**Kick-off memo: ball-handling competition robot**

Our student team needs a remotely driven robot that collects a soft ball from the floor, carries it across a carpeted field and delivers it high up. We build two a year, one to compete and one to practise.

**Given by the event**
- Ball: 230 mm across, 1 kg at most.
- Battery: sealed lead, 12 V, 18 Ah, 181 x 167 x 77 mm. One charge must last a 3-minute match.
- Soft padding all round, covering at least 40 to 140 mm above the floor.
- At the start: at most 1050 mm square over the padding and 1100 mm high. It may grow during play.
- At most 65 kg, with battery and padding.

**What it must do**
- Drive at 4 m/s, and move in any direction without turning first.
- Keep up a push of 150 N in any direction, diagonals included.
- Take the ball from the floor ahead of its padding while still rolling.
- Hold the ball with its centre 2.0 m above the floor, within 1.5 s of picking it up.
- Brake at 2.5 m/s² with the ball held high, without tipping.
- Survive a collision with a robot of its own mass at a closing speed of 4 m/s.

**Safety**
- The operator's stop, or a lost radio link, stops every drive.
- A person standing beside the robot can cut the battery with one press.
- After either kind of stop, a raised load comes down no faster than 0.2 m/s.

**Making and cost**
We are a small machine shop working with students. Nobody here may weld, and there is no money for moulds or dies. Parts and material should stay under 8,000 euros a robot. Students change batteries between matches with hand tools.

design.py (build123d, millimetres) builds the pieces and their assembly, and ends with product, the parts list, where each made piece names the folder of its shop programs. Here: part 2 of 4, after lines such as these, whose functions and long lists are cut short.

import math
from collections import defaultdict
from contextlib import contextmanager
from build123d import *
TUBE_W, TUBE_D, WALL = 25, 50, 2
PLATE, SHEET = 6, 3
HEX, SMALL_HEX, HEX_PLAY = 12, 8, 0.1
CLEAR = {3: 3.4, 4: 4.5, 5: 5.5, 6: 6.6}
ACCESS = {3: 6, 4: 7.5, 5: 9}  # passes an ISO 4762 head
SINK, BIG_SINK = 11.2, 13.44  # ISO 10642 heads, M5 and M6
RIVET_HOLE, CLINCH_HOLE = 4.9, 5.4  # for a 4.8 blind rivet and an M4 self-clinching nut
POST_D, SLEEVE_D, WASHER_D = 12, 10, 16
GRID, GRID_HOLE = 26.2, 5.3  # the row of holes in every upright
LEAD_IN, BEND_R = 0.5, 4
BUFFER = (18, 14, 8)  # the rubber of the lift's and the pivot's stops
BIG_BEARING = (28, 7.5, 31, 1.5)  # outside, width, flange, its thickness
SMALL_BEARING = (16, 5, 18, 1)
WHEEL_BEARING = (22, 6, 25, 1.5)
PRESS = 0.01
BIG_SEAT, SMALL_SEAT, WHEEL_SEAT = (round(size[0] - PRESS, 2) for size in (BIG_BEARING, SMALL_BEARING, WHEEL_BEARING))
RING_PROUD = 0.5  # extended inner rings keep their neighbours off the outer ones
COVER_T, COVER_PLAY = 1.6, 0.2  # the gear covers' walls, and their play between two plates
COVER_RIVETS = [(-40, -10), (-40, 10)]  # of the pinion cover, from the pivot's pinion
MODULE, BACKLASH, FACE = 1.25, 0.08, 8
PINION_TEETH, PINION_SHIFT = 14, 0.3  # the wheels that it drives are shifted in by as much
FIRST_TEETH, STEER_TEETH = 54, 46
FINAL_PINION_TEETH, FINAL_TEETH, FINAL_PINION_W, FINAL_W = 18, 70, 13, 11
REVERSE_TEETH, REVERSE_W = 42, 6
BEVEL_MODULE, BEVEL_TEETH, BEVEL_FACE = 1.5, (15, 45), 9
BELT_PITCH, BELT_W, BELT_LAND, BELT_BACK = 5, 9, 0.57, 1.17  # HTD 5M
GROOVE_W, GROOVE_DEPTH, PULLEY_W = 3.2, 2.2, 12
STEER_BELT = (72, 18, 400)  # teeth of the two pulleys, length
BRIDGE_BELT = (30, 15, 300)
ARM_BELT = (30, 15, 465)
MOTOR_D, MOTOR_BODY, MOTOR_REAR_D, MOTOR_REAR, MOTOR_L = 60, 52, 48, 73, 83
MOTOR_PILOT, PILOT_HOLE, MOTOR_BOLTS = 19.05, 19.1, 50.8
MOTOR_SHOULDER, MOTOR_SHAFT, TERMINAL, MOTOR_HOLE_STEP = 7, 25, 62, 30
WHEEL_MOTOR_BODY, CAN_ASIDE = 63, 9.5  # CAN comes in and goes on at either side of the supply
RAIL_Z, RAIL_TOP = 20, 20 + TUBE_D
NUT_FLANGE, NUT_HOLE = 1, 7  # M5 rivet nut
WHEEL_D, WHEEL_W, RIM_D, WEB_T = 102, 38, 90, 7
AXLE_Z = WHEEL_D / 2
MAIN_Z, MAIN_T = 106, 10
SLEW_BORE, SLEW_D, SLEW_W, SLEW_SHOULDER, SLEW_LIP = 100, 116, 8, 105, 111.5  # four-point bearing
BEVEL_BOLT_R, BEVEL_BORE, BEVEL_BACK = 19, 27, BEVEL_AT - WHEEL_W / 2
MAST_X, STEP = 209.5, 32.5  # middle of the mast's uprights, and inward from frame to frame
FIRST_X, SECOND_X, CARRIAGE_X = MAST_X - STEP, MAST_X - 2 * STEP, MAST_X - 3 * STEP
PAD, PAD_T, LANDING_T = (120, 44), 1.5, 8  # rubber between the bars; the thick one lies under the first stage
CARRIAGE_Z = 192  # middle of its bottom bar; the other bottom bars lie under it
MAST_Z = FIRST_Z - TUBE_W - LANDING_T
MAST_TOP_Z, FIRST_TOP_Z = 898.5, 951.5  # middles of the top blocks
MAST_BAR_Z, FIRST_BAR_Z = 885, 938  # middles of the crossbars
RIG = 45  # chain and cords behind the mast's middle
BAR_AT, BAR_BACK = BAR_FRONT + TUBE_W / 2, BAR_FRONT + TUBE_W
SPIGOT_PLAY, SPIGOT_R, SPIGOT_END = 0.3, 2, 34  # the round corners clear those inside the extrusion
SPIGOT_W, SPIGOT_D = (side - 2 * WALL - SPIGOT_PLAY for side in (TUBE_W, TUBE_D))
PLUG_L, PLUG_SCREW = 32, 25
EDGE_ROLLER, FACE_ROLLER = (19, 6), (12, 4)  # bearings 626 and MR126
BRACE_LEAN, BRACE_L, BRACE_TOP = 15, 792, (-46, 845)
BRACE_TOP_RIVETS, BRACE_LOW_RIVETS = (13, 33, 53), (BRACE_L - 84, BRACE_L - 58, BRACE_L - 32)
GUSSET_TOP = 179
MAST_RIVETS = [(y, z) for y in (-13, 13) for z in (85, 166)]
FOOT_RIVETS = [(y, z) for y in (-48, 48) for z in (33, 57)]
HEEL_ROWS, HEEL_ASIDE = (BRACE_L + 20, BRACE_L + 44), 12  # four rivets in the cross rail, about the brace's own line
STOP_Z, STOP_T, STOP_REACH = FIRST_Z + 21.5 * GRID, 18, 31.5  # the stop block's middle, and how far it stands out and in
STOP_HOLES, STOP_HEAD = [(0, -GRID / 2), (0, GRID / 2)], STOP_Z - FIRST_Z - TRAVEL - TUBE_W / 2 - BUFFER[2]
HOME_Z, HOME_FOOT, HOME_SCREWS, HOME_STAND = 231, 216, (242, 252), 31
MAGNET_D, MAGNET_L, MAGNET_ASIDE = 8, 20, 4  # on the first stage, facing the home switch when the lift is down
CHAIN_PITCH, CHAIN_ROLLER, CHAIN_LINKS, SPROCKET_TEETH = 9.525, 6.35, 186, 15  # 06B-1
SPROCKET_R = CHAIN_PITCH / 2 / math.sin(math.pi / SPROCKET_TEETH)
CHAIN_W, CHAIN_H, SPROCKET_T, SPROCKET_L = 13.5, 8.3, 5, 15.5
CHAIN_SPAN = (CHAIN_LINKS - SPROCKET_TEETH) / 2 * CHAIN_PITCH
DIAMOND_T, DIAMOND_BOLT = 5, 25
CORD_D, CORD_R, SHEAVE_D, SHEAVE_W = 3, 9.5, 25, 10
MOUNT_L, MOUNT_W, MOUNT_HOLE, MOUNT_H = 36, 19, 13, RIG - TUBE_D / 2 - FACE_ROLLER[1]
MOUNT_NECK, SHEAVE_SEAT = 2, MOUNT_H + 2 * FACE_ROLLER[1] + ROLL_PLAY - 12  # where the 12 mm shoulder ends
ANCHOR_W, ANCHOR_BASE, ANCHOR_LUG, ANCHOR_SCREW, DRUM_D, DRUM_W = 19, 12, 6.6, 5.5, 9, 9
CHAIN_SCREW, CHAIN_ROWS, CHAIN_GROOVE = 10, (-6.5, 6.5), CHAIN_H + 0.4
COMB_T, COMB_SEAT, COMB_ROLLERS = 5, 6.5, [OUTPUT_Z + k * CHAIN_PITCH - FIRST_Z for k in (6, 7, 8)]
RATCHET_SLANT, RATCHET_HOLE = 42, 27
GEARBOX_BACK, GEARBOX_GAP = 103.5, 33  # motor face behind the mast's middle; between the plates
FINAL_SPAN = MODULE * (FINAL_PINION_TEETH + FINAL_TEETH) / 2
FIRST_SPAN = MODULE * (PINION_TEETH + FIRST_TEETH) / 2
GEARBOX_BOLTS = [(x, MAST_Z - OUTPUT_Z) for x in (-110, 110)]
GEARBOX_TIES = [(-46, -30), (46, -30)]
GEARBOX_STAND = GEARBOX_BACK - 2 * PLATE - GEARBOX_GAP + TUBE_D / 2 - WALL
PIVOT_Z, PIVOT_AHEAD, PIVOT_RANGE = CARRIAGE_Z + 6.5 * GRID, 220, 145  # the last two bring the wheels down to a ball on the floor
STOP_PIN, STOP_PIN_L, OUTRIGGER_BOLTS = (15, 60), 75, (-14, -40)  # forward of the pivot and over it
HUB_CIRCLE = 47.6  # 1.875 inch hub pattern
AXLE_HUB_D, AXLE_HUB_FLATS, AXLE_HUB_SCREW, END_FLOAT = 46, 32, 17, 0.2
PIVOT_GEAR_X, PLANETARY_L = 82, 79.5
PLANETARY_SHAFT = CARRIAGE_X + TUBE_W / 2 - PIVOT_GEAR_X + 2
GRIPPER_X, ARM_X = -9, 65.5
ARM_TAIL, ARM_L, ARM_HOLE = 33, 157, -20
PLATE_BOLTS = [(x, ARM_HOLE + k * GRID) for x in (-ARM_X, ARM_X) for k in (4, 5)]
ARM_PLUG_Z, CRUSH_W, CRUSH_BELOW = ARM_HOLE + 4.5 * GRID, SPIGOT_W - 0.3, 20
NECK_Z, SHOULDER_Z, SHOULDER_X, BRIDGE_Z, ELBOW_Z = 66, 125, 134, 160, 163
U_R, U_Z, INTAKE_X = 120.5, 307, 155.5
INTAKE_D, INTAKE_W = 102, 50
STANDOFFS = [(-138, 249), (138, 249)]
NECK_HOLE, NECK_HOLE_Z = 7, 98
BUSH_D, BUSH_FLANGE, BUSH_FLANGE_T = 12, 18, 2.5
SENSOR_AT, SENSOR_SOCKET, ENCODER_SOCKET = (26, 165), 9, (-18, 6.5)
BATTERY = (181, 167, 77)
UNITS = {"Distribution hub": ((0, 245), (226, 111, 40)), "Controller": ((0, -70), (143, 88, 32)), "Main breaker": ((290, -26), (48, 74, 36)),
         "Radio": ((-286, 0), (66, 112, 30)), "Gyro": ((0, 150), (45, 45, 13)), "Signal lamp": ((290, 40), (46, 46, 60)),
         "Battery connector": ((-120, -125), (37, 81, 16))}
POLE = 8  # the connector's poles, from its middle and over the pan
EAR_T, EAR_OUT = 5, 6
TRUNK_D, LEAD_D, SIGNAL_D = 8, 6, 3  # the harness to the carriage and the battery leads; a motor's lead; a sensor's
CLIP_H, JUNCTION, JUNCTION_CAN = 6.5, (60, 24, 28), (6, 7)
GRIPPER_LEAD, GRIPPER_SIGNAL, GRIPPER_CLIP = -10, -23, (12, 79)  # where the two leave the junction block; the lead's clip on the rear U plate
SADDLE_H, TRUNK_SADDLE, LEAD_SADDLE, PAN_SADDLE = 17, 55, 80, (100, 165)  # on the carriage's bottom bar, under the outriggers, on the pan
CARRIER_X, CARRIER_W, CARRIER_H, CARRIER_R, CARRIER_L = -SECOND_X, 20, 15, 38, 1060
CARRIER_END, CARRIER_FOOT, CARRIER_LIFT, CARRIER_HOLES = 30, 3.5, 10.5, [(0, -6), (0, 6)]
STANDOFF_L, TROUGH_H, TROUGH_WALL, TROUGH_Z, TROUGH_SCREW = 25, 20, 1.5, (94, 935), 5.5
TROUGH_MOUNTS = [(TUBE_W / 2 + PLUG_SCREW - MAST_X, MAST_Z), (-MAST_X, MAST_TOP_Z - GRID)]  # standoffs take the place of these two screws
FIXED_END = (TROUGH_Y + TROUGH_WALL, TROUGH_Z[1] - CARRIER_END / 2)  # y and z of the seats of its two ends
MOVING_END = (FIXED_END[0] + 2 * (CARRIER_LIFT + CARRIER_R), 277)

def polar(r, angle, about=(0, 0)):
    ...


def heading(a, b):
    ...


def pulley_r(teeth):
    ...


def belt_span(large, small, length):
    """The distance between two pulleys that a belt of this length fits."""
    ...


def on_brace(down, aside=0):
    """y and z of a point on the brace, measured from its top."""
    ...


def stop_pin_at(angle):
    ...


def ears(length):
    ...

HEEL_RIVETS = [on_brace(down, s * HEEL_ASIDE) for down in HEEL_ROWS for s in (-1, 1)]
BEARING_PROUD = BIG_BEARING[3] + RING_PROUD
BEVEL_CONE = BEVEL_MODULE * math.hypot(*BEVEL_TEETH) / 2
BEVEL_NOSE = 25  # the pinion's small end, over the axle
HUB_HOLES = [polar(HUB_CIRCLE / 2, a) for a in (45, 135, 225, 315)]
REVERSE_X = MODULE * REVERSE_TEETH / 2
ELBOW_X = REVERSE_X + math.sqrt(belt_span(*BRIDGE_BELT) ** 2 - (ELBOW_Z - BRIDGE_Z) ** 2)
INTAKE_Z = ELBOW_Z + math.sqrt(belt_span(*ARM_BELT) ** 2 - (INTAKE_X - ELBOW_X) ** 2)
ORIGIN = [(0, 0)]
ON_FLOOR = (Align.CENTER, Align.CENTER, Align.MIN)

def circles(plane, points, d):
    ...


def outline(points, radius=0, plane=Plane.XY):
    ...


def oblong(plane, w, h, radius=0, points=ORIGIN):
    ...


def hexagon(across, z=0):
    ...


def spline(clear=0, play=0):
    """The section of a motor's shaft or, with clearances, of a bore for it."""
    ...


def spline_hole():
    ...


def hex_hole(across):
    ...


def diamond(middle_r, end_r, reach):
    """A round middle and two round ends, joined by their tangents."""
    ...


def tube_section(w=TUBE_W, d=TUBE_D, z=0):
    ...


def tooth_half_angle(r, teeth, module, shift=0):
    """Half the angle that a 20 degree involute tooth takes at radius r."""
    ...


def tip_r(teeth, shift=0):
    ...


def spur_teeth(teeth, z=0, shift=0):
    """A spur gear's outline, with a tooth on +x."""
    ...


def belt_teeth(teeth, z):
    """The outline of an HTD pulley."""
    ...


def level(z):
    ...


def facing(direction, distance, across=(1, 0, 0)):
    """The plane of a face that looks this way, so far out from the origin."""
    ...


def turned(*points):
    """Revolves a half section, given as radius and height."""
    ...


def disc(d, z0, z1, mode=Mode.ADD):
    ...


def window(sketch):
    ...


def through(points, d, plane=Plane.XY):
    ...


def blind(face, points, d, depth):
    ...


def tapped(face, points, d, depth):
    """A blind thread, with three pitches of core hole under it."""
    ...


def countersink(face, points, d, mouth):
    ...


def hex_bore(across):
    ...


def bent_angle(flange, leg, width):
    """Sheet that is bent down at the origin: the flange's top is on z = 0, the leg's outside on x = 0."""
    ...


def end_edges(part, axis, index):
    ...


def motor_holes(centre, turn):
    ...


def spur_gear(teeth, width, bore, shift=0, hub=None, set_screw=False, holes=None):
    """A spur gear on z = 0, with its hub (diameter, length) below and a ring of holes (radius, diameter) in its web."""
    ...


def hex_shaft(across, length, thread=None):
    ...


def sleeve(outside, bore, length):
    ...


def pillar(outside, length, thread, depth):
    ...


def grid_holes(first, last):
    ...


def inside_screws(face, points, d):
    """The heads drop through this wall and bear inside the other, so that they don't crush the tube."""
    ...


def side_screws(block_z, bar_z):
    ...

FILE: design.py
def side_plate(points, block_z, bar_z, rivets, side):
    """Drawn in y and z of the mast, and countersunk on the outer face of its side."""
    screws = side_screws(block_z, bar_z)
    with BuildPart() as plate:
        extrude(outline(points, 6), PLATE / 2, both=True)
        through(screws, CLEAR[5])
        countersink(facing((0, 0, side), PLATE / 2), [(y, side * z) for y, z in screws], CLEAR[5], SINK)
        if rivets:
            through(rivets, RIVET_HOLE)
    return plate.part


def mast_side_plate(side):
    top = MAST_TOP_Z + TUBE_W / 2
    points = [(TUBE_D / 2, top), (-BAR_BACK, top), (-BAR_BACK, top - 110), (-55, top - 128), (-36, top - 110), (TUBE_D / 2, top - 50)]
    return side_plate(points, MAST_TOP_Z, MAST_BAR_Z, [on_brace(at) for at in BRACE_TOP_RIVETS], side)


def stage_side_plate(side):
    top, low = FIRST_TOP_Z + TUBE_W / 2, FIRST_BAR_Z - TUBE_D / 2
    return side_plate([(TUBE_D / 2, top), (-BAR_BACK, top), (-BAR_BACK, low), (TUBE_D / 2, low)], FIRST_TOP_Z, FIRST_BAR_Z, [], side)


def make_right_mast_plate():
    return mast_side_plate(1)


def make_left_mast_plate():
    return mast_side_plate(-1)


def make_right_stage_plate():
    return stage_side_plate(1)


def make_left_stage_plate():
    return stage_side_plate(-1)


def make_mast_gusset():
    half = [(60, RAIL_Z + 1), (60, RAIL_TOP), (TUBE_D / 2, GUSSET_TOP)]
    with BuildPart() as gusset:
        extrude(outline(half + [(-y, z) for y, z in reversed(half)], 6), SHEET / 2, both=True)
        through(MAST_RIVETS + FOOT_RIVETS, RIVET_HOLE)
        window(oblong(Plane.XY, 64, 32, 10, [(0, RAIL_Z + 28)]))
        through([(s * GRID / 2, MAST_Z) for s in (-1, 1)], ACCESS[5] + 1)
    return gusset.part


def make_brace_gusset():
    half = [(BRACE_LOW_RIVETS[0] - 12, TUBE_W / 2), (BRACE_L, HEEL_ASIDE + 10), (HEEL_ROWS[1] + 9, HEEL_ASIDE + 10)]
    with BuildPart() as gusset:
        extrude(outline([on_brace(*p) for p in half] + [on_brace(down, -aside) for down, aside in reversed(half)], 6), SHEET / 2, both=True)
        through(HEEL_RIVETS + [on_brace(at) for at in BRACE_LOW_RIVETS], RIVET_HOLE)
    return gusset.part


def rubber_pad(length, width, thickness, radius=4):
    with BuildPart() as pad:
        extrude(oblong(Plane.XY, length, width, radius), thickness)
    return pad.part


def make_stop_pad():
    return rubber_pad(*PAD, PAD_T)


def make_landing_pad():
    return rubber_pad(*PAD, LANDING_T)


def make_buffer():
    return rubber_pad(*BUFFER, 1)


def make_stop_block():
    """Lies on the mast's front and reaches in along +x; its buffer meets the first stage's corner block, clear of the rollers"""
    half = [(-TUBE_W / 2, GRID / 2 + 9), (8.5, GRID / 2 + 9), (8.5, STOP_HEAD), (STOP_REACH, STOP_HEAD)]
    with BuildPart() as block:
        with BuildSketch() as face:
            add(outline(half + [(x, -y) for x, y in reversed(half)]))
            fillet(face.vertices().sort_by_distance((0, 0))[:2], 4.2)
        extrude(amount=STOP_T, dir=(0, 0, 1))
        extrude(oblong(Plane.XY, TUBE_W, 2 * GRID, 0, [(TUBE_W, 0)]), STOP_T - BUFFER[1], mode=Mode.SUBTRACT)  # the first stage's screw heads pass under it
        through(STOP_HOLES, CLEAR[5])
        blind(facing((0, 0, -1), 0), STOP_HOLES, 10.5, NUT_FLANGE)
    return block.part


def make_chain_trough():
    """The energy chain hangs in it, ahead of the rollers; its back is on y = 0"""
    with BuildPart() as trough:
        with BuildSketch(level(TROUGH_Z[0])):
            Rectangle(TUBE_W, TROUGH_H, align=(Align.CENTER, Align.MIN))
            with Locations((0, TROUGH_WALL)):
                Rectangle(TUBE_W - 2 * TROUGH_WALL, TROUGH_H, align=(Align.CENTER, Align.MIN), mode=Mode.SUBTRACT)
        extrude(amount=TROUGH_Z[1] - TROUGH_Z[0])
        through([(s * TROUGH_SCREW, z) for s in (-1, 1) for _, z in TROUGH_MOUNTS], CLEAR[4], Plane.XZ)
        through([(x, FIXED_END[1] + z) for x, z in CARRIER_HOLES], RIVET_HOLE, Plane.XZ)
    return trough.part


def make_trough_arm():
    """The trough's middle is on x = 0; it has a hole for either standoff"""
    holes = [(x - CARRIER_X, 0) for x, _ in TROUGH_MOUNTS]
    far = min(holes)[0] - 8
    with BuildPart() as arm:
        extrude(outline([(far, -8), (TUBE_W / 2, -8), (TUBE_W / 2, 8), (far, 8)], 4), PLATE)
        through(holes, CLEAR[5])
        through([(-TROUGH_SCREW, 0), (TROUGH_SCREW, 0)], 4)
    return arm.part


def make_chain_hanger():
    """Under the left outrigger; its foot reaches out to the energy chain's moving end"""
    drop, out = PIVOT_Z - TUBE_D / 2 - MOVING_END[1], CARRIER_X + CARRIAGE_X
    bolts = [(MOVING_END[0] - PIVOT_AHEAD - at, 0) for at in OUTRIGGER_BOLTS]
    w, tip, high, low = TUBE_W / 2, out - CARRIER_W / 2, CARRIER_END / 2 - drop, -CARRIER_END / 2 - drop
    with BuildPart() as hanger:
        bent_angle(8 - bolts[0][0], -low, -2 * tip)
        extrude(outline([(w, 10), (-w, 10), (-w, high), (tip, high), (tip, low), (w, low)], 4, Plane.YZ), 100, both=True, mode=Mode.INTERSECT)
        through(bolts, CLEAR[5])
        through([(out, z - drop) for _, z in CARRIER_HOLES], CLINCH_HOLE, Plane.YZ)
    return hanger.part


def make_home_bracket():
    """Stands off the mast, over the rollers; drawn in x and z, with its foot down."""
    low, top, out = HOME_SCREWS[0] - 5, HOME_SCREWS[1] + 5, -MAST_X - TUBE_W / 2
    with BuildPart() as bracket:
        with BuildSketch() as flag:
            add(outline([(out, low), (-FIRST_X - 10.5, low), (-FIRST_X - 10.5, HOME_Z - 26), (-FIRST_X + 10.5, HOME_Z - 26), (-FIRST_X + 10.5, top), (out, top)]))
            fillet([v for v in flag.vertices() if v.X > out], 7)
        extrude(amount=4)
        extrude(oblong(Plane.XY, 12, top - low, 0, [(-HOME_FOOT, (low + top) / 2)]), -HOME_STAND)
        through([(-FIRST_X, HOME_Z + s * GRID / 2) for s in (-1, 1)], CLEAR[3])
        tapped(facing((0, 0, -1), HOME_STAND), [(-HOME_FOOT, -z) for z in HOME_SCREWS], 4, 12)
    return bracket.part


# ---- Rigging and lift drive

def make_bearing_plate():
    with BuildPart() as plate:
        extrude(diamond(23.5, 4, 34), DIAMOND_T)
        through(ORIGIN, BIG_SEAT)
        through([(-DIAMOND_BOLT, 0), (DIAMOND_BOLT, 0)], CLEAR[5])
        through([(0, -17), (0, 17)], 2.5)
    return plate.part


def make_crush_sleeve():
    """Through the crossbar; the bearing plates nip the tube, then stop on it"""
    return sleeve(SLEEVE_D, 5.2, TUBE_W - 0.3)


def make_top_shaft():
    return hex_shaft(HEX, TUBE_W + 2 * DIAMOND_T + 4 + SPROCKET_L, 5)


def make_output_shaft():
    return hex_shaft(HEX, GEARBOX_GAP + 2 * (PLATE + RING_PROUD) + SPROCKET_L, 5)


def make_layshaft():
    return hex_shaft(HEX, GEARBOX_GAP + 2 * (PLATE + RING_PROUD), 5)


def make_layshaft_gear():
    return spur_gear(FIRST_TEETH, FACE, hex_hole(HEX), -PINION_SHIFT, (20, GEARBOX_GAP - 4.2 - FINAL_PINION_W - FACE), holes=(20, 14))


def make_final_pinion():
    return spur_gear(FINAL_PINION_TEETH, FINAL_PINION_W, hex_hole(HEX))


def make_output_gear():
    return spur_gear(FINAL_TEETH, FINAL_W - 0.2, hex_hole(HEX), holes=(26, 18))


def make_gearbox_front_plate():
    """Has no motor holes, which would let a finger in to the pinions; the output shaft is at the origin"""
    x, y = GEARBOX_BOLTS[1]
    half = [(54, -40), (x + 14, y), (62, FINAL_SPAN + 35)]
    with BuildPart() as plate:
        extrude(outline(half + [(-a, b) for a, b in reversed(half)], 9), PLATE)
        through([(0, 0), (0, FINAL_SPAN)], BIG_SEAT)
        through(GEARBOX_BOLTS + GEARBOX_TIES, 5.2)
    return plate.part


def make_gearbox_plate():
    """The back one, which carries the motors"""
    motors = [(-FIRST_SPAN, FINAL_SPAN), (FIRST_SPAN, FINAL_SPAN)]
    screws = [p for centre in motors for p in motor_holes(centre, 90)]
    with BuildPart() as plate:
        add(make_gearbox_front_plate())
        through(motors, PILOT_HOLE)
        through(screws, 5.2)
        countersink(level(PLATE), screws, 5.2, SINK)
    return plate.part


def make_gearbox_spacer():
    return sleeve(POST_D, 5.2, GEARBOX_GAP)


def make_gearbox_cover():
    """Between the gearbox plates, on the spacers of the two ties; only its side over the pan is open"""
    height, w, top = GEARBOX_GAP - COVER_PLAY, 111, 92
    with BuildPart() as cover:
        extrude(oblong(Plane.XY, w + 2 * COVER_T, top + 40, 0, [(0, top / 2 - 20)]), height)
        window(oblong(Plane.XY, w, 150, 0, [(0, top - COVER_T - 75)]))
        extrude(circles(Plane.XY, GEARBOX_TIES, 21), height)
        through(ORIGIN, 2 * tip_r(FINAL_TEETH) + 3)
        through(GEARBOX_TIES, POST_D + 0.2)
    return cover.part


def make_gearbox_stand():
    return pillar(POST_D, GEARBOX_STAND, 5, 12)


def make_chain_bracket():
    """The chain lies in its groove: the high side keeps it in the comb, which is screwed to the low side"""
    chain, w = RIG - TUBE_D / 2, 2 * CHAIN_SCREW + 10
    with BuildPart() as bracket:
        extrude(oblong(Plane.XY, w, 24, 2), chain + CHAIN_W / 2)
        extrude(oblong(level(chain - CHAIN_W / 2), CHAIN_GROOVE, 30), 20, mode=Mode.SUBTRACT)
        extrude(oblong(level(chain - COMB_T / 2), w, 30, 0, [(w / 2, 0)]), 20, mode=Mode.SUBTRACT)
        tapped(facing((0, 0, -1), 0), [(-CHAIN_SCREW, row) for row in CHAIN_ROWS], 4, 12)
        through([(CHAIN_SCREW, row) for row in CHAIN_ROWS], 4.1)
    return bracket.part


def make_chain_comb():
    """Lies between the chain's side plates and seats three rollers across their width; the chain's middle is on x = 0"""
    tooth, back = CHAIN_PITCH - COMB_SEAT / 2, CHAIN_SCREW + 6
    low, high = COMB_ROLLERS[0] - tooth, COMB_ROLLERS[-1] + tooth
    with BuildPart() as comb:
        with BuildSketch():
            add(outline([(-3, low), (back, low), (back, high), (-3, high)], 1))
            with Locations(*[(-CHAIN_PITCH / 2, z) for z in COMB_ROLLERS]):
                SlotCenterToCenter(CHAIN_PITCH, COMB_SEAT, mode=Mode.SUBTRACT)
        extrude(amount=COMB_T / 2, both=True)
        through([(CHAIN_SCREW, row) for row in CHAIN_ROWS], 4)
    return comb.part


def make_sheave_mount():
    with BuildPart() as mount:
        extrude(oblong(Plane.XY, MOUNT_L, MOUNT_W, 3), PLATE)
        disc(14, PLATE, MOUNT_H - MOUNT_NECK)
        disc(8.5, MOUNT_H - MOUNT_NECK, MOUNT_H)
        through([(-MOUNT_HOLE, 0), (MOUNT_HOLE, 0)], RIVET_HOLE)
        through(ORIGIN, 5)
        blind(level(MOUNT_H), ORIGIN, 6.1, MOUNT_H - SHEAVE_SEAT)
    return mount.part


def make_cord_sheave():
    """Runs on two bearings side by side."""
    r, h, seat, root, lip = SHEAVE_D / 2, SHEAVE_W / 2, (FACE_ROLLER[0] - PRESS) / 2, CORD_R - CORD_D / 2, -FACE_ROLLER[1]
    with BuildPart() as sheave:
        turned((5, -h), (r, -h), (r, -2), (root, -2), (root, 2), (r, 2), (r, h), (seat + 1, h), (seat, h - 1), (seat, lip), (5, lip))
    return sheave.part


def make_cord_anchor():
    """The cord passes the cross hole in its lug, with a stopper knot on each side. Only the narrow lug stands out as far as the ratchet shafts' drums."""
    with BuildPart() as anchor:
        extrude(oblong(Plane.XY, ANCHOR_W, ANCHOR_W, 3), ANCHOR_BASE)
        extrude(oblong(Plane.XY, ANCHOR_LUG, ANCHOR_W), RIG - TUBE_D / 2 + 5)
        through([(-ANCHOR_SCREW, 0), (ANCHOR_SCREW, 0)], 4)
        through([(0, RIG - TUBE_D / 2)], 3.6, Plane.XZ)
    return anchor.part


def make_ratchet_shaft():
    """Its hexagon lies in the ratchet, behind the crossbar; both ends of a cord are knotted through the drum at its other end and wind on it."""
    r, drum = HEX / 2 - 0.1, BAR_BACK - RIG
    near, far, end = drum - DRUM_W / 2, drum + DRUM_W / 2, drum + 6
    with BuildPart() as shaft:
        turned((0, 0), (r, 0), (r, TUBE_W + 0.2), (4.5, TUBE_W + 0.2), (4.5, TUBE_W + 1.4), (r, TUBE_W + 1.4),
               (r, near), (DRUM_D / 2, near), (DRUM_D / 2, far), (r, far), (r, end - LEAD_IN), (r - LEAD_IN, end), (0, end))
        extrude(hexagon(HEX), -16)
        through([(0, drum)], 5.2, Plane.XZ)
    return shaft.part


# ---- Pivot and gripper

def make_outrigger():
    """Stands forward from a carriage upright; z = 0 is the pivot's axis. It has the holes for either side"""
    root = TUBE_D / 2 - PIVOT_AHEAD
    with BuildPart() as tube:
        extrude(tube_section(z=root), 28 - root)
        through([(0, root + PLUG_SCREW)] + [(0, at) for at in OUTRIGGER_BOLTS], GRID_HOLE, Plane.XZ)
        through(ORIGIN, 14, Plane.YZ)
        through([(0, -FINAL_SPAN)], BIG_SEAT, Plane.YZ)
        blind(Plane.YZ.offset(TUBE_W / 2), [(y, x - FINAL_SPAN) for x, y in COVER_RIVETS], RIVET_HOLE, WALL)
        inside_screws(Plane.YZ.offset(TUBE_W / 2), motor_holes((0, -FINAL_SPAN), 90) + [(-AXLE_HUB_SCREW, 0), (AXLE_HUB_SCREW, 0)], 5)
        inside_screws(facing((-1, 0, 0), TUBE_W / 2, (0, 1, 0)), [(0, -AXLE_HUB_SCREW), (0, AXLE_HUB_SCREW)], 5)
    return tube.part


def crush_block(above):
    """Slides into a tube where two screws draw its walls together"""
    with BuildPart() as block:
        extrude(oblong(level(-CRUSH_BELOW), CRUSH_W, SPIGOT_D, SPIGOT_R), CRUSH_BELOW + above)
        chamfer(end_edges(block, Axis.Z, 0), LEAD_IN)
        through([(0, -GRID / 2), (0, GRID / 2)], 6, Plane.XZ)
        through(ORIGIN, 14, Plane.XZ)
    return block.part


def make_crush_block():
    """In a carriage upright: its legs stand on the corner block, and hold it level with the holes."""
    with BuildPart() as block:
        add(crush_block(CRUSH_BELOW))
        legs = oblong(level(-CRUSH_BELOW), 2.5, 24, 0, [(s * (CRUSH_W / 2 - 2), 0) for s in (-1, 1)])
        extrude(legs, CARRIAGE_Z + SPIGOT_END + CRUSH_BELOW - PIVOT_Z)
    return block.part


def make_arm_plug():
    """A crush block whose lip stops on the end of a gripper arm."""
    end = ARM_L - ARM_TAIL - ARM_PLUG_Z
    with BuildPart() as plug:
        add(crush_block(end))
        extrude(oblong(level(end), TUBE_W - 1, TUBE_D - 1, SPIGOT_R), WALL)
    return plug.part


def make_pivot_axle():
    return hex_shaft(HEX, 2 * CARRIAGE_X + TUBE_W, 5)


def make_axle_hub():
    """Seats the axle's left end; its boss bears on the bearing's inner ring."""
    with BuildPart() as hub:
        disc(AXLE_HUB_D, 0, PLATE)
        disc(18, PLATE, CARRIAGE_X + GRIPPER_X - ARM_X - TUBE_W - BEARING_PROUD)
        hex_bore(HEX)
        through([(-AXLE_HUB_SCREW, 0), (AXLE_HUB_SCREW, 0)], 5)
    return hub.part


def make_gear_end_hub():
    """Seats the axle's right end, which takes the force of the mesh."""
    with BuildPart() as hub:
        with BuildSketch():
            Circle(AXLE_HUB_D / 2)
            Rectangle(AXLE_HUB_FLATS, AXLE_HUB_D + 1, mode=Mode.INTERSECT)
        extrude(amount=PLATE)
        disc(18, PLATE, CARRIAGE_X - TUBE_W / 2 - PIVOT_GEAR_X - FACE - BEARING_PROUD - END_FLOAT)
        hex_bore(HEX)
        through([(0, -AXLE_HUB_SCREW), (0, AXLE_HUB_SCREW)], 5)
    return hub.part


def make_stop_pin():
    """Passes the right arm's outer wall, is screwed to the inner one, and swings between the two stops"""
    with BuildPart() as pin:
        disc(POST_D, 0, STOP_PIN_L)
        chamfer(pin.edges().filter_by(GeomType.CIRCLE), LEAD_IN)
        tapped(facing((0, 0, -1), 0), ORIGIN, 5, 11)
    return pin.part


def buffer_seat(angle):
    """Where a buffer is glued, for the stop pin to meet it at this angle of the pivot."""
    x, y = stop_pin_at(angle)
    return x - POST_D / 2 - BUFFER[2], y


def pivot_stop(angle):
    """A wedge on the right outrigger, drawn about the pivot with x forward"""
    x, y = buffer_seat(angle)
    foot, top, heel = TUBE_D / 2, abs(y) + BUFFER[1] / 2 + 1, OUTRIGGER_BOLTS[1] - 12
    bolts = [(at, 0) for at in OUTRIGGER_BOLTS]
    with BuildPart() as stop:
        with BuildSketch() as side:
            add(outline([(heel, foot), (x, foot), (x, top), (x - 8, top), (heel, foot + 2 * PLATE)]))
            fillet([v for v in side.vertices() if v.Y > foot and v.X < x - 1], 4)
        extrude(amount=TUBE_W / 2, both=True)
        through(bolts, CLEAR[5], Plane.XZ)
        blind(facing((0, 1, 0), top), bolts, WASHER_D + 1, top - foot - PLATE)
    return stop.part


def make_stow_stop():
    return pivot_stop(0)


def make_floor_stop():
    return pivot_stop(PIVOT_RANGE)


def make_pinion_cover():
    """On the inner side of the right outrigger, drawn about the pivot's pinion with x forward; open only toward the gear"""
    deep, gear = CARRIAGE_X - TUBE_W / 2 - PIVOT_GEAR_X + 7.5, [(FINAL_SPAN, 0)]
    with BuildPart() as cover:
        extrude(oblong(Plane.XY, 60, 38, 0, [(11, 0)]), deep + COVER_T)
        extrude(oblong(Plane.XY, 60, 38 - 2 * COVER_T, 0, [(11 + COVER_T, 0)]), deep, mode=Mode.SUBTRACT)
        extrude(circles(Plane.XY, gear, 2 * tip_r(FINAL_TEETH) + 3), deep, mode=Mode.SUBTRACT)
        through(gear, 70)  # the gear's spacer turns here
        extrude(oblong(Plane.XY, 34, 32, 0, [(-34, 0)]), SHEET)
        through(COVER_RIVETS, RIVET_HOLE)
        through([(-MOTOR_BOLTS / 2, 0)], ACCESS[5] + 1)
    return cover.part


def make_pivot_gear():
    with BuildPart() as gear:
        extrude(spur_teeth(FINAL_TEETH), FACE)
        through(ORIGIN, BIG_SEAT)
        through(HUB_HOLES, 5)
    return gear.part


def make_gear_spacer():
    with BuildPart() as spacer:
        disc(66, 0, PIVOT_GEAR_X - GRIPPER_X - ARM_X - TUBE_W / 2)
        through(ORIGIN, 32)
        through(HUB_HOLES, 5.2)
    return spacer.part


def make_gripper_arm():
    with BuildPart() as tube:
        extrude(tube_section(z=-ARM_TAIL), ARM_L)
        through(grid_holes(ARM_HOLE, ARM_L - ARM_TAIL - 10), GRID_HOLE, Plane.XZ)
        through(ORIGIN, BIG_SEAT, Plane.YZ)
        inside_screws(Plane.YZ.offset(TUBE_W / 2), HUB_HOLES, 5)
        outer = facing((-1, 0, 0), TUBE_W / 2, (0, -1, 0))
        through([STOP_PIN], 5.2, outer)
        blind(outer, [STOP_PIN], POST_D + 0.1, WALL)
    return tube.part


def gripper_shafts():
    return [(-REVERSE_X, BRIDGE_Z)] + [(s * x, z) for x, z in ((ELBOW_X, ELBOW_Z), (INTAKE_X, INTAKE_Z)) for s in (-1, 1)]


def u_plate():
    """The outline and the holes that both U plates have; the pivot is at the origin."""
    neck, tip = ARM_X + TUBE_W / 2, INTAKE_X - U_R
    shoulder, wheel = (SHOULDER_X, SHOULDER_Z), (INTAKE_X, INTAKE_Z)
    touch = polar(tip, heading(wheel, shoulder) + math.degrees(math.acos(tip / math.dist(wheel, shoulder))), wheel)
    with BuildSketch() as sketch:
        with BuildLine():
            FilletPolyline((0, NECK_Z), (neck, NECK_Z), (neck, SHOULDER_Z), shoulder, touch, radius=15)
            ThreePointArc(touch, (INTAKE_X, INTAKE_Z + tip), (U_R, INTAKE_Z))
            Line((U_R, INTAKE_Z), (U_R, U_Z))
            CenterArc((0, U_Z), U_R, 0, -90)
            mirror(about=Plane.YZ)
        make_face()
    extrude(sketch.sketch, PLATE, dir=(0, 0, 1))
    through(gripper_shafts(), BIG_SEAT)
    through(PLATE_BOLTS + STANDOFFS, CLEAR[5])
    through([(0, NECK_HOLE_Z)], NECK_HOLE)


def make_rear_u_plate():
    screws = motor_holes((REVERSE_X, BRIDGE_Z), -30)
    with BuildPart() as plate:
        u_plate()
        through([(REVERSE_X, BRIDGE_Z)], PILOT_HOLE)
        through(screws, BUSH_D + 0.1)
        blind(level(PLATE), screws, BUSH_FLANGE + 0.5, BUSH_FLANGE_T)
    return plate.part


def make_motor_bush():
    """Takes a screw's head and bears on the intake motor's face, so that the screw doesn't squeeze the plastic plate"""
    with BuildPart() as bush:
        disc(BUSH_D, 0, PLATE)
        disc(BUSH_FLANGE, PLATE - BUSH_FLANGE_T, PLATE)
        through(ORIGIN, CLEAR[5])
        countersink(level(PLATE), ORIGIN, CLEAR[5], SINK)
    return bush.part


def make_front_u_plate():
    with BuildPart() as plate:
        u_plate()
        through([(SENSOR_AT[0] + s * GRID / 2, SENSOR_AT[1]) for s in (-1, 1)], CLEAR[3])
    return plate.part


def make_intake_motor_gear():
    return spur_gear(REVERSE_TEETH, REVERSE_W, spline_hole())


def make_reversing_gear():
    return spur_gear(REVERSE_TEETH, REVERSE_W, hex_hole(HEX))


def make_gripper_shaft():
    return hex_shaft(HEX, TUBE_D + 2 * PLATE + 4, 5)


def make_intake_shaft():
    return hex_shaft(HEX, TUBE_D + 2 * PLATE + 4 + INTAKE_W, 5)


def make_plate_standoff():
    return sleeve(WASHER_D - 1, CLEAR[5], TUBE_D)


def shaft_spacer(length):
    return sleeve(18, 14, length)


def make_thin_spacer():
    return shaft_spacer(4.5)


def make_short_spacer():
    return shaft_spacer(REVERSE_W)


def make_middle_spacer():
    return shaft_spacer(REVERSE_W + PULLEY_W)


def make_long_spacer():
    return shaft_spacer(REVERSE_W + 2 * PULLEY_W)


# ---- Bought drive parts

def motor_face_holes():
    return [polar(MOTOR_BOLTS / 2, a) for a in range(0, 360, MOTOR_HOLE_STEP)]


def sockets(face, points, cable_d):
    """Keyed sockets for the plugs on leads of this diameter."""
    size = cable_d + 1
    extrude(oblong(face, size + 2, size, 1, points), -1.5, mode=Mode.SUBTRACT)
    extrude(oblong(face, 2, 2, 0, [(x, y + size / 2) for x, y in points]), -1.5, mode=Mode.SUBTRACT)


def motor_case(*cap):
    """Brushless, with its driver and encoder in the rear cap; the face is on z = 0."""
    r = MOTOR_D / 2
    turned((0, 2), (MOTOR_PILOT / 2, 2), (MOTOR_PILOT / 2, 0), (r, 0), (r, -4), (r - 0.5, -4.5), (r, -5), *cap, (0, -MOTOR_REAR))
    extrude(outline([(22, -19), (33, -7), (33, 7), (22, 19)], 2), -MOTOR_BODY)  # the rib over the phase leads
    blind(Plane.XY, motor_face_holes(), 5, 12)
    blind(level(2), ORIGIN, 11.2, 42)


def motor_terminals(motor):
    """They look along +x: the supply in the middle, and CAN in and out at its sides."""
    face = Plane.YZ.offset(MOTOR_D / 2)
    extrude(oblong(level(-MOTOR_BODY), 16, 32, 3, [(22, 0)]), MOTOR_BODY - MOTOR_REAR + 2)  # terminal cover
    extrude(oblong(level(2 - MOTOR_REAR), 46, 14, 4), MOTOR_REAR - MOTOR_L - 2)
    chamfer(end_edges(motor, Axis.Z, 0), 2)
    sockets(face, [(0, -TERMINAL)], LEAD_D)
    sockets(face, [(-CAN_ASIDE, -TERMINAL), (CAN_ASIDE, -TERMINAL)], SIGNAL_D)


def make_motor():
    r, rear = MOTOR_D / 2, MOTOR_REAR_D / 2
    with BuildPart() as motor:
        motor_case((r, 4 - MOTOR_BODY), (r + 0.6, 4 - MOTOR_BODY), (r + 0.6, -MOTOR_BODY), (rear, -MOTOR_BODY - 4), (rear, 2 - MOTOR_REAR), (rear - 2, -MOTOR_REAR))
        extrude(oblong(level(7 - MOTOR_REAR), MOTOR_REAR_D + 8, 8, 1.5), -8)  # a status light at each end of the ridge
        motor_terminals(motor)
    return motor.part


def make_wheel_motor():
    """Its case runs up to a finned cap, which slopes down to the side with the case screws."""
    r, seam = MOTOR_D / 2, -WHEEL_MOTOR_BODY
    side, heads = facing((0, -1, 0), r - 1), [(0, -22), (0, -46)]
    with BuildPart() as motor:
        motor_case((r, -MOTOR_BODY), (r - 0.5, -MOTOR_BODY - 1), (r - 0.5, seam), (r - 1.5, seam), (r - 3, -MOTOR_REAR))
        window(outline([(-r, seam - 1), (-r, -MOTOR_REAR), (-16, -MOTOR_REAR)], plane=Plane.YZ))
        extrude(oblong(level(-MOTOR_REAR), 2, 22, 0, [(4 * k, -20) for k in range(-3, 4)]), 7, mode=Mode.SUBTRACT)  # cooling fins
        extrude(circles(side, heads, 9.5), 3.5, taper=25)
        with BuildSketch(side.offset(3.5)):
            with Locations(*heads):
                RegularPolygon(1.5, 6, major_radius=False)
        extrude(amount=-2, mode=Mode.SUBTRACT)
        for a in (45, 135, 225, 315):
            blind(facing((*polar(1, a), 0), r + 1, (0, 0, 1)), [(-10, 0)], 4, 2.5)  # the screws of the face plate
        motor_terminals(motor)
    return motor.part


def make_motor_shaft():
    with BuildPart() as shaft:
        disc(11, -40, MOTOR_SHOULDER)
        extrude(spline(), MOTOR_SHAFT)
        blind(level(MOTOR_SHAFT), ORIGIN, 4, 9)
    return shaft.part


def make_planetary_case():
    """Its output face is on z = 0, the motor's at the far end."""
    with BuildPart() as case:
        extrude(oblong(Plane.XY, 62, 46, 16), -PLANETARY_L)
        disc(MOTOR_D, -PLANETARY_L, 16 - PLANETARY_L)
        disc(BIG_BEARING[0] - 0.05, 0, WALL)
        through(ORIGIN, PILOT_HOLE)
        through(motor_holes((0, 0), 0), CLEAR[5])
        disc(36, 30 - PLANETARY_L, -10, Mode.SUBTRACT)
    return case.part


def make_planetary_input():
    with BuildPart() as sun:
        disc(18.9, MOTOR_SHOULDER - PLANETARY_L, 30 - PLANETARY_L)
        disc(24, 30 - PLANETARY_L, 36 - PLANETARY_L)
        window(spline_hole())
    return sun.part


def make_planetary_output():
    with BuildPart() as carrier:
        disc(35.8, 36.2 - PLANETARY_L, -10)
        disc(18.9, -10, WALL)
        extrude(hexagon(HEX), PLANETARY_SHAFT)
        blind(level(PLANETARY_SHAFT), ORIGIN, 5, 11)
    return carrier.part


def outer_ring(size, race):
    """Of a flanged bearing; the flange stands on z = 0."""
    d, width, flange, lip = size
    with BuildPart() as ring:
        turned((race / 2 + 0.05, lip - width), (d / 2 - 0.3, lip - width), (d / 2, lip - width + 0.3), (d / 2, 0), (flange / 2, 0), (flange / 2, lip),
               (0.42 * d, lip), (0.42 * d, lip - 0.4), (race / 2 + 0.05, lip - 0.4))
        disc(race + 2.1, lip - width / 2 - 1.02, lip - width / 2 + 1.02, Mode.SUBTRACT)
    return ring.part


def inner_ring(size, race, bore):
    with BuildPart() as ring:
        disc(race, size[3] - size[1] - RING_PROUD, size[3] + RING_PROUD)
        disc(race + 2, size[3] - size[1] / 2 - 1, size[3] - size[1] / 2 + 1)  # the row of balls
        window(bore)
    return ring.part


def make_shaft_bearing_outer():
    return outer_ring(BIG_BEARING, 18)


def make_shaft_bearing_inner():
    return inner_ring(BIG_BEARING, 18, hexagon(HEX + 0.02))


def make_small_bearing_outer():
    return outer_ring(SMALL_BEARING, 11.5)


def make_small_bearing_inner():
    return inner_ring(SMALL_BEARING, 11.5, hexagon(SMALL_HEX + 0.02))


def make_column_bearing_outer():
    return outer_ring(SMALL_BEARING, 11)


def make_column_bearing_inner():
    return inner_ring(SMALL_BEARING, 11, circles(Plane.XY, ORIGIN, 8))


def make_wheel_bearing_outer():
    return outer_ring(WHEEL_BEARING, 14)


def make_wheel_bearing_inner():
    return inner_ring(WHEEL_BEARING, 14, circles(Plane.XY, ORIGIN, 10))


def plain_ring(outside, bore, width):
    with BuildPart() as ring:
        disc(outside, 0, width)
        through(ORIGIN, bore)
        chamfer(ring.edges().filter_by(GeomType.CIRCLE), 0.2)
    return ring.part


def make_steering_bearing_outer():
    with BuildPart() as ring:
        turned((55.2, 0), (SLEW_D / 2, 0), (SLEW_D / 2, SLEW_W), (55.2, SLEW_W), (55.2, SLEW_W - 1), (52.85, SLEW_W - 1), (52.85, 1), (55.2, 1))
    return ring.part


def make_steering_bearing_inner():
    return plain_ring(105.6, SLEW_BORE, SLEW_W)


def make_edge_roller():
    return plain_ring(EDGE_ROLLER[0], 6, EDGE_ROLLER[1])


def make_face_roller():
    return plain_ring(FACE_ROLLER[0], 6, FACE_ROLLER[1])

def bevel_gear(teeth, back, body):
    """Straight teeth on a cone whose apex is the origin; body is the rest of the half section, from the heel round to the toe."""
    cone = math.asin(BEVEL_MODULE * teeth / 2 / BEVEL_CONE)
    count, toe = teeth / math.cos(cone), 1 - BEVEL_FACE / BEVEL_CONE
    pitch = BEVEL_MODULE * count / 2

    def heel(rise):
        return BEVEL_CONE * math.sin(cone) + rise * math.cos(cone), BEVEL_CONE * math.cos(cone) - rise * math.sin(cone)

    flank = [polar(pitch + k * BEVEL_MODULE, tooth_half_angle(pitch + k * BEVEL_MODULE, count, BEVEL_MODULE, -0.04)) for k in (-1.6, -0.45, 0.2, 0.9)]
    section = [Vector(heel(r - pitch)[0], w, heel(r - pitch)[1]) for r, w in flank + [(r, -w) for r, w in reversed(flank)]]
    root = heel(-1.25 * BEVEL_MODULE)
    with BuildPart() as gear:
        turned((root[0] * toe, root[1] * toe), root, (root[0] - 0.5, back), *body)
        with PolarLocations(0, teeth):
            add(Solid.make_loft([Wire.make_polygon([p * k for p in section]) for k in (toe + 0.005, 0.995)], True))
    return gear.part


def make_bevel_pinion():
    top = MAIN_Z - 1.5 - AXLE_Z
    with BuildPart() as pinion:
        add(bevel_gear(BEVEL_TEETH[0], 36, [(8, 37), (8, top), (0, top), (0, BEVEL_NOSE), (6, BEVEL_NOSE)]))
        hex_bore(SMALL_HEX)
    return pinion.part


def make_bevel_wheel():
    with BuildPart() as wheel:
        add(bevel_gear(BEVEL_TEETH[1], BEVEL_BACK, [(BEVEL_BORE / 2, BEVEL_BACK), (BEVEL_BORE / 2, BEVEL_BACK - 5), (23, BEVEL_BACK - 5)]))
        through([polar(BEVEL_BOLT_R, a) for a in (0, 120, 240)], 4)
    return wheel.part


def timing_pulley(teeth, bore):
    flange = 2 * pulley_r(teeth) + 2
    with BuildPart() as pulley:
        disc(flange, 0, 1)
        extrude(belt_teeth(teeth, 1), PULLEY_W - 2)
        disc(flange, PULLEY_W - 1, PULLEY_W)
        window(bore)
    return pulley.part


def make_steering_pulley():
    return timing_pulley(STEER_BELT[1], hex_hole(SMALL_HEX))


def make_motor_pulley():
    return timing_pulley(BRIDGE_BELT[1], spline_hole())


def make_small_pulley():
    return timing_pulley(ARM_BELT[1], hex_hole(HEX))


def make_large_pulley():
    return timing_pulley(ARM_BELT[0], hex_hole(HEX))


def timing_belt(large, small, length):
    """Round the large pulley at the origin and the small one on +x; its teeth are left out"""
    span = belt_span(large, small, length)
    a = math.degrees(math.acos((pulley_r(large) - pulley_r(small)) / span))
    with BuildPart() as belt:
        with BuildSketch():
            for out, mode in ((BELT_BACK, Mode.ADD), (-BELT_LAND, Mode.SUBTRACT)):
                one = [polar(pulley_r(large) + out, t) for t in (a, 180, -a)]
                two = [polar(pulley_r(small) + out, t, (span, 0)) for t in (-a, 0, a)]
                with BuildLine():
                    ThreePointArc(*one)
                    Line(one[2], two[0])
                    ThreePointArc(*two)
                    Line(two[2], one[0])
                make_face(mode=mode)
        extrude(amount=BELT_W / 2, both=True)
    return belt.part


def make_steering_belt():
    return timing_belt(*STEER_BELT)


def make_bridge_belt():
    return timing_belt(*BRIDGE_BELT)


def make_arm_belt():
    return timing_belt(*ARM_BELT)


def make_sprocket():
    """Its teeth are centred on z = 0, with a roller's seat on +x and the hub below."""
    t, seat = SPROCKET_T / 2, 0.51 * CHAIN_ROLLER
    with BuildPart() as sprocket:
        turned((0, t), (20, t), (24.8, t - 1.2), (24.8, 1.2 - t), (20, -t), (13, -t), (13, t - SPROCKET_L), (0, t - SPROCKET_L))
        x, y = polar(seat, 125, (SPROCKET_R, 0))
        out = polar(8, 35, (x, y))
        with BuildSketch(mode=Mode.PRIVATE) as gap:
            with BuildLine():
                ThreePointArc((x, y), (SPROCKET_R - seat, 0), (x, -y))
                Polyline((x, -y), (out[0], -out[1]), out, (x, y))
            make_face()
        with BuildSketch():
            with PolarLocations(0, SPROCKET_TEETH):
                add(gap.sketch)
        extrude(amount=t, both=True, mode=Mode.SUBTRACT)
        hex_bore(HEX)
    return sprocket.part


def chain_pins():
    """Up the +x side from the lower sprocket, over the top one, and down again."""
    run, half = CHAIN_SPAN / CHAIN_PITCH, CHAIN_LINKS // 2
    up = [(SPROCKET_R, k * CHAIN_PITCH) if k < run else polar(SPROCKET_R, (k - run) * 360 / SPROCKET_TEETH, (0, CHAIN_SPAN)) for k in range(half)]
    return up + [(-x, CHAIN_SPAN - y) for x, y in up]


def make_chain():
    """Straight side plates on rollers and pins, as one loop"""
    with BuildPart() as chain:
        for z in (-5.4, 2.9):
            with BuildSketch(level(z)):
                with Locations((0, CHAIN_SPAN / 2)):
                    SlotCenterToCenter(CHAIN_SPAN, 2 * SPROCKET_R + CHAIN_H, rotation=90)
                    SlotCenterToCenter(CHAIN_SPAN, 2 * SPROCKET_R - CHAIN_H, rotation=90, mode=Mode.SUBTRACT)
            extrude(amount=2.5)
        with BuildPart(mode=Mode.PRIVATE) as pin:
            Cylinder(CHAIN_ROLLER / 2, 6)
            Cylinder(1.65, CHAIN_W)
        with Locations(*chain_pins()):
            add(pin.part)
    return chain.part


def make_chain_tensioner():
    """An inline turnbuckle, pinned into the run that goes down as the lift rises."""
    with BuildPart() as body:
        extrude(oblong(Plane.XY, 14, 17, 3), 22, both=True)
        chamfer(end_edges(body, Axis.Z, 0) + end_edges(body, Axis.Z, -1), 1)
        window(oblong(Plane.XY, CHAIN_H, CHAIN_W))
        for s in (-1, 1):
            extrude(oblong(facing((0, s, 0), 8.5), 6, 32, 2), -0.8, mode=Mode.SUBTRACT)
    return body.part


def make_ratchet_plate():
    """Its pawl and wheel are inside; it is only turned to tension the cord."""
    with BuildPart() as plate:
        extrude(diamond(14.5, 7, RATCHET_HOLE), PLATE)
        disc(22, PLATE, PLATE + 2)
        through([(s * r, 0) for s in (-1, 1) for r in (RATCHET_HOLE, RATCHET_HOLE - 8)], RIVET_HOLE)
        hex_bore(HEX)
    return plate.part


def make_tread():
    with BuildPart() as tread:
        with BuildSketch():
            Circle(WHEEL_D / 2)
            Circle(RIM_D / 2 + 0.02, mode=Mode.SUBTRACT)
            with PolarLocations(WHEEL_D / 2, 36, 5):
                Rectangle(5, 3, mode=Mode.SUBTRACT)
        extrude(amount=WHEEL_W / 2, both=True)
        revolve(oblong(Plane.XZ, 4, 2, 0, [(WHEEL_D / 2, z) for z in (-10, 0, 10)]), Axis.Z, mode=Mode.SUBTRACT)
    return tread.part


def make_intake_wheel():
    """A soft tyre on a dished core, whose closed side is on z = 0."""
    r = INTAKE_D / 2
    with BuildPart() as wheel:
        turned((0, 0), (r - 1, 0), (r, 1), (r, INTAKE_W - 1), (r - 1, INTAKE_W), (r - 9, INTAKE_W), (r - 10, 5), (13, 5), (11, INTAKE_W), (0, INTAKE_W))
        through([polar(HUB_CIRCLE / 2, 30 + 60 * k) for k in range(6)], 5.2)
        hex_bore(HEX)
    return wheel.part



def make_pivot_encoder():
    with BuildPart() as case:
        disc(54, 0, 4)
        for low, high, inset in ((0, 10, 0), (10, 10.6, 0.5), (10.6, 16, 0)):  # the case, the seam and the cover
            extrude(oblong(level(low), 46 - 2 * inset, 52 - 2 * inset, 10 - inset, [(0, -12)]), high - low)
        chamfer(end_edges(case, Axis.Z, -1), 1.5)
        for s in (-1, 1):
            sockets(facing((s, 0, 0), 23, (0, s, 0)), [(s * ENCODER_SOCKET[0], ENCODER_SOCKET[1])], SIGNAL_D)
        through(ORIGIN, 20)
        disc(24, 6, 12, Mode.SUBTRACT)
        blind(facing((0, 0, -1), 0), HUB_HOLES[:2], 5, 12)
    return case.part


def make_pivot_encoder_rotor():
    with BuildPart() as rotor:
        disc(19.8, 1, 16)
        disc(23.8, 6.1, 11.9)
        hex_bore(HEX)
    return rotor.part


def small_sensor(height):
    extrude(oblong(Plane.XY, 36, 16, 3), height)
    through([(-GRID / 2, 0), (GRID / 2, 0)], 3)


def make_home_switch():
    """It is made while the lift is down: the first stage's magnet then stands 3 from its eye."""
    with BuildPart() as switch:
        small_sensor(8)
        blind(level(8), [(0, -MAGNET_ASIDE)], 6, 0.3)
    return switch.part


def make_home_magnet():
    with BuildPart() as magnet:
        disc(MAGNET_D, 0, MAGNET_L)
        blind(facing((0, 0, -1), 0), ORIGIN, 3, 5)
    return magnet.part


def make_ball_sensor():
    """Looks into the U."""
    with BuildPart() as sensor:
        small_sensor(14)
        blind(Plane((0, 8, 7), z_dir=(0, 1, 0)), ORIGIN, 9, 0.3)
        for face in (facing((0, -1, 0), 8), Plane.YZ.offset(18)):
            sockets(face, [(0, SENSOR_SOCKET)], SIGNAL_D)
    return sensor.part


def make_can_terminator():
    with BuildPart() as plug:
        extrude(oblong(level(-1.5), SIGNAL_D + 3, SIGNAL_D + 1, 1), 8)
    return plug.part


def make_carrier_end():
    """An end bracket of the energy chain: the links join its cheeks at -y, and the cable is tied to its foot at +y."""
    cheeks = [(s * (CARRIER_W / 2 - 1), -CARRIER_END / 4) for s in (-1, 1)]
    with BuildPart() as end:
        Box(CARRIER_W, CARRIER_END, CARRIER_FOOT, align=ON_FLOOR)
        extrude(oblong(Plane.XY, 2, CARRIER_END / 2, 0, cheeks), CARRIER_LIFT + CARRIER_H / 2)
        through(CARRIER_HOLES, RIVET_HOLE)
        window(oblong(Plane.XY, 2, 4, 0, [(-7, 11), (7, 11)]))
    return end.part


def make_junction_block():
    with BuildPart() as block:
        extrude(oblong(Plane.XY, *JUNCTION[:2], 3), JUNCTION[2])
        extrude(oblong(Plane.XY, JUNCTION[0] + 4 * EAR_OUT, 14, 5), SHEET)
        through(ears(JUNCTION[0]), RIVET_HOLE)
        sockets(level(JUNCTION[2]), [(GRIPPER_LEAD, 0)], LEAD_D)
        sockets(level(JUNCTION[2]), [(GRIPPER_SIGNAL, 0)], SIGNAL_D)
        left, right = (facing((s, 0, 0), JUNCTION[0] / 2, (0, s, 0)) for s in (-1, 1))
        sockets(left, [(0, SADDLE_H)], TRUNK_D)
        sockets(right, [(0, SADDLE_H)], LEAD_D)
        sockets(right, [(-s * JUNCTION_CAN[0], SADDLE_H + s * JUNCTION_CAN[1]) for s in (-1, 1)], SIGNAL_D)
    return block.part


def cable_clip(height):
    with BuildPart() as clip:
        Box(11, 20, 2, align=ON_FLOOR)
        Box(4, 10, height, align=ON_FLOOR)
        extrude(circles(Plane.XZ, [(0, height)], 11), 5, both=True)
        through([(0, height)], TRUNK_D + 0.4, Plane.XZ)
    return clip.part


def make_cable_clip():
    return cable_clip(CLIP_H)


def make_cable_saddle():
    return cable_clip(SADDLE_H)


def make_battery():
    with BuildPart() as battery:
        Box(*BATTERY, align=ON_FLOOR)
        fillet(battery.edges().filter_by(Axis.Y), 4)
        extrude(oblong(facing((0, 1, 0), BATTERY[1] / 2), 14, 12, 2, [(-70, -55), (70, -55)]), 12)  # terminals
    return battery.part


def unit_case(name, height=None):
    """A box with two screw ears."""
    length, width, full = UNITS[name][1]
    extrude(oblong(Plane.XY, length, width, 6), height or full)
    extrude(oblong(Plane.XY, length + 4 * EAR_OUT, 14, 5), EAR_T)
    through(ears(length), CLEAR[4])
    return length, width, full


def make_distribution_hub():
    with BuildPart() as hub:
        length, width, height = unit_case("Distribution hub", 28)
        extrude(oblong(level(28), 8, 22, 0, [(18 * k - 81, y) for k in range(10) for y in (-16, 16)]), height - 28)  # branch breakers
        extrude(oblong(level(28), length - 36, 14, 0, [(0, s * (width / 2 - 9)) for s in (-1, 1)]), 5)  # lever terminals
        sockets(facing((0, -1, 0), width / 2), [(0, 6), (60, 6)], 4)  # CAN, and the controller's supply
        sockets(facing((0, -1, 0), width / 2), [(s * PAN_SADDLE[0], SADDLE_H) for s in (-1, 1)], TRUNK_D)
        sockets(facing((0, 1, 0), width / 2, (-1, 0, 0)), [(-85, 16), (85, 16)], LEAD_D)
        for s in (-1, 1):
            sockets(facing((s, 0, 0), length / 2, (0, s, 0)), [(s * y, 12) for y in (-41.5, -22, 25, 42)], LEAD_D)
    return hub.part


def make_controller():
    with BuildPart() as controller:
        length, width, height = unit_case("Controller")
        chamfer(end_edges(controller, Axis.Z, -1), 3)
        extrude(oblong(level(height), length - 40, 9, 0, [(0, s * (width / 2 - 11)) for s in (-1, 1)]), -6, mode=Mode.SUBTRACT)  # signal headers
        extrude(oblong(level(height), 48, 10), -6, mode=Mode.SUBTRACT)  # expansion port
        sockets(facing((0, 1, 0), width / 2, (-1, 0, 0)), [(-60, 6), (60, 6)], 4)  # supply and CAN
        sockets(facing((-1, 0, 0), length / 2, (0, -1, 0)), [(18, 16)], 5)  # Ethernet
        sockets(Plane.YZ.offset(length / 2), [(-15, 16)], SIGNAL_D)  # lamp
    return controller.part


def make_main_breaker():
    with BuildPart() as breaker:
        _, _, height = unit_case("Main breaker", 24)
        extrude(circles(level(24), [(0, -24), (0, 24)], 16), height - 24)  # booted studs
        disc(11, 24, height - 4)  # the button that cuts all power
    return breaker.part


def make_battery_connector():
    """Both halves, mated: the rear one comes away with the battery"""
    with BuildPart() as connector:
        length, width, height = unit_case("Battery connector")
        extrude(oblong(level(height), length, 1, 0, [(0, -12)]), -1, mode=Mode.SUBTRACT)  # where the halves meet
        for s in (-1, 1):
            sockets(facing((0, s, 0), width / 2, (-s, 0, 0)), [(-POLE, POLE), (POLE, POLE)], TRUNK_D)
    return connector.part


def make_radio():
    with BuildPart() as radio:
        length, width, height = unit_case("Radio")
        for s in (-1, 1):
            sockets(facing((0, s, 0), width / 2, (-s, 0, 0)), [(0, height / 2)], 5)
        extrude(oblong(level(height), length - 16, 4, 0, [(0, 9 * k) for k in range(-4, 5)]), -3, mode=Mode.SUBTRACT)
    return radio.part


def make_gyro():
    with BuildPart() as gyro:
        _, width, _ = unit_case("Gyro")
        chamfer(end_edges(gyro, Axis.Z, -1), 2)
        for s in (-1, 1):
            sockets(facing((0, s, 0), width / 2, (-s, 0, 0)), [(0, 6)], SIGNAL_D)
    return gyro.part


def make_signal_lamp():
    with BuildPart() as lamp:
        _, width, height = unit_case("Signal lamp", 22)
        sockets(facing((0, 1, 0), width / 2, (-1, 0, 0)), [(0, 12)], SIGNAL_D)
        disc(40, 22, height)
        fillet(end_edges(lamp, Axis.Z, -1), 12)
    return lamp.part


# ---- Fasteners: a screw's origin is under its head, or on top of a countersunk one, and its shank points down

def cap_screw(d, length):
    with BuildPart() as screw:
        disc({3: 5.5, 4: 7, 5: 8.5}[d], 0, d)
        chamfer(end_edges(screw, Axis.Z, -1), 0.1 * d)
        disc(d, -length, 0)
        extrude(hexagon({3: 2.5, 4: 3, 5: 4}[d], d), -0.55 * d, mode=Mode.SUBTRACT)
    return screw.part


def button_screw(d, length, washer=0):
    """With a captive washer of that diameter, 1 thick, if one is given."""
    seat = 1 if washer else 0
    with BuildPart() as screw:
        with BuildSketch(Plane.XZ):
            with BuildLine():
                rim, crown = (0.95 * d, seat + 0.08 * d), (0.5 * d, seat + 0.55 * d)
                Polyline(crown, (0, crown[1]), (0, seat - length), (d / 2, seat - length), (d / 2, seat), (rim[0], seat), rim)
                RadiusArc(rim, crown, -d)
            make_face()
        revolve(axis=Axis.Z)
        if washer:
            disc(washer, 0, seat)
        extrude(hexagon((d + 1) / 2, crown[1]), -0.35 * d, mode=Mode.SUBTRACT)
    return screw.part


def sunk_screw(d, length):
    head = 2.24 * d
    with BuildPart() as screw:
        turned((0, 0), (head / 2, 0), (d / 2, (d - head) / 2), (d / 2, -length), (0, -length))
        extrude(hexagon(0.6 * d), -0.4 * d, mode=Mode.SUBTRACT)
    return screw.part


def wood_screw(d, length):
    with BuildPart() as screw:
        turned((0, 0), (d, 0), (d / 2, -d / 2), (d / 2, 1.2 * d - length), (0.1, -length), (0, -length))
        extrude(hexagon(0.6 * d), -0.4 * d, mode=Mode.SUBTRACT)
    return screw.part


def shoulder_screw(d, length, thread, thread_l, head, head_h):
    """ISO 7379; the shoulder's end is on z = 0."""
    r = d / 2 - 0.01
    with BuildPart() as screw:
        turned((0, -thread_l), (thread / 2, -thread_l), (thread / 2, 0), (r, 0), (r, length), (head / 2, length), (head / 2, length + head_h - 0.4),
               (head / 2 - 0.4, length + head_h), (0, length + head_h))
        extrude(hexagon(d / 2, length + head_h), -head_h / 2, mode=Mode.SUBTRACT)
    return screw.part


def lock_nut(washer=0):
    """With a captive washer of that diameter, 1 thick, if one is given."""
    seat = 1 if washer else 0
    with BuildPart() as nut:
        extrude(hexagon(8, seat), 4.7)
        disc(7.5, seat + 4.7, seat + 6.2)
        if washer:
            disc(washer, 0, seat)
        through(ORIGIN, 5)
    return nut.part


def make_standoff():
    with BuildPart() as standoff:
        extrude(hexagon(8), STANDOFF_L)
        disc(5, -10, 0)
        blind(level(STANDOFF_L), ORIGIN, 5, 12)
    return standoff.part


def make_set_screw():
    with BuildPart() as screw:
        disc(4, -6, 0)
        extrude(hexagon(2), -2, mode=Mode.SUBTRACT)
    return screw.part


def blind_rivet(grip):
    """4.8 mm, as set."""
    with BuildPart() as rivet:
        turned((0, 1), (1.4, 1), (1.4, 1.6), (3.2, 1.3), (4.75, 0.5), (4.75, 0), (2.4, 0), (2.4, -grip), (3.4, -grip), (3.4, -grip - 2), (2.2, -grip - 5), (0, -grip - 5))
    return rivet.part


def make_rivet_nut():
    r = NUT_HOLE / 2
    with BuildPart() as nut:
        turned((2.5, NUT_FLANGE), (5, NUT_FLANGE), (5, 0), (r, 0), (r, -WALL), (4.5, -WALL), (4.5, -WALL - 1), (r, -WALL - 2), (r, -10), (2.5, -10))
    return nut.part


def make_clinch_nut():
    with BuildPart() as nut:
        turned((2, 2), (3.95, 2), (3.95, 0), (CLINCH_HOLE / 2, 0), (CLINCH_HOLE / 2, -0.9), (2, -0.9))
    return nut.part


def make_e_clip():
    with BuildPart() as clip:
        disc(18.5, 0, 1.1)
        through(ORIGIN, 9)
        window(outline([(0, -3.8), (3, -3.8), (10, -5), (10, 5), (3, 3.8), (0, 3.8)]))
    return clip.part


def make_magnet():
    with BuildPart() as magnet:
        disc(6, 0, 3)
    return magnet.part


# ---- Where each copy goes, on which body, and in which order
# Machine screws without a lock nut are set with thread lock; next to polycarbonate it is a dry nylon patch.
# Each pressed bearing is also trapped, between its flange or a lip and what sits on its shaft.

X, Y, Z = Vector(1, 0, 0), Vector(0, 1, 0), Vector(0, 0, 1)
SIDES = (-1, 1)
places, bodies = defaultdict(list), defaultdict(list, chassis=[])
joins, joints, couples, drives, stops = [], [], [], [], []
frames, steps = [Rot(0, 0, 180)], [[]]


def at(x, y, z, up=Z, across=None):
    """A place, with the piece's z along up and its x along across."""
    return Location(Plane((x, y, z), across if across is not None else Y if abs(up.X) > 0.9 else X, up))
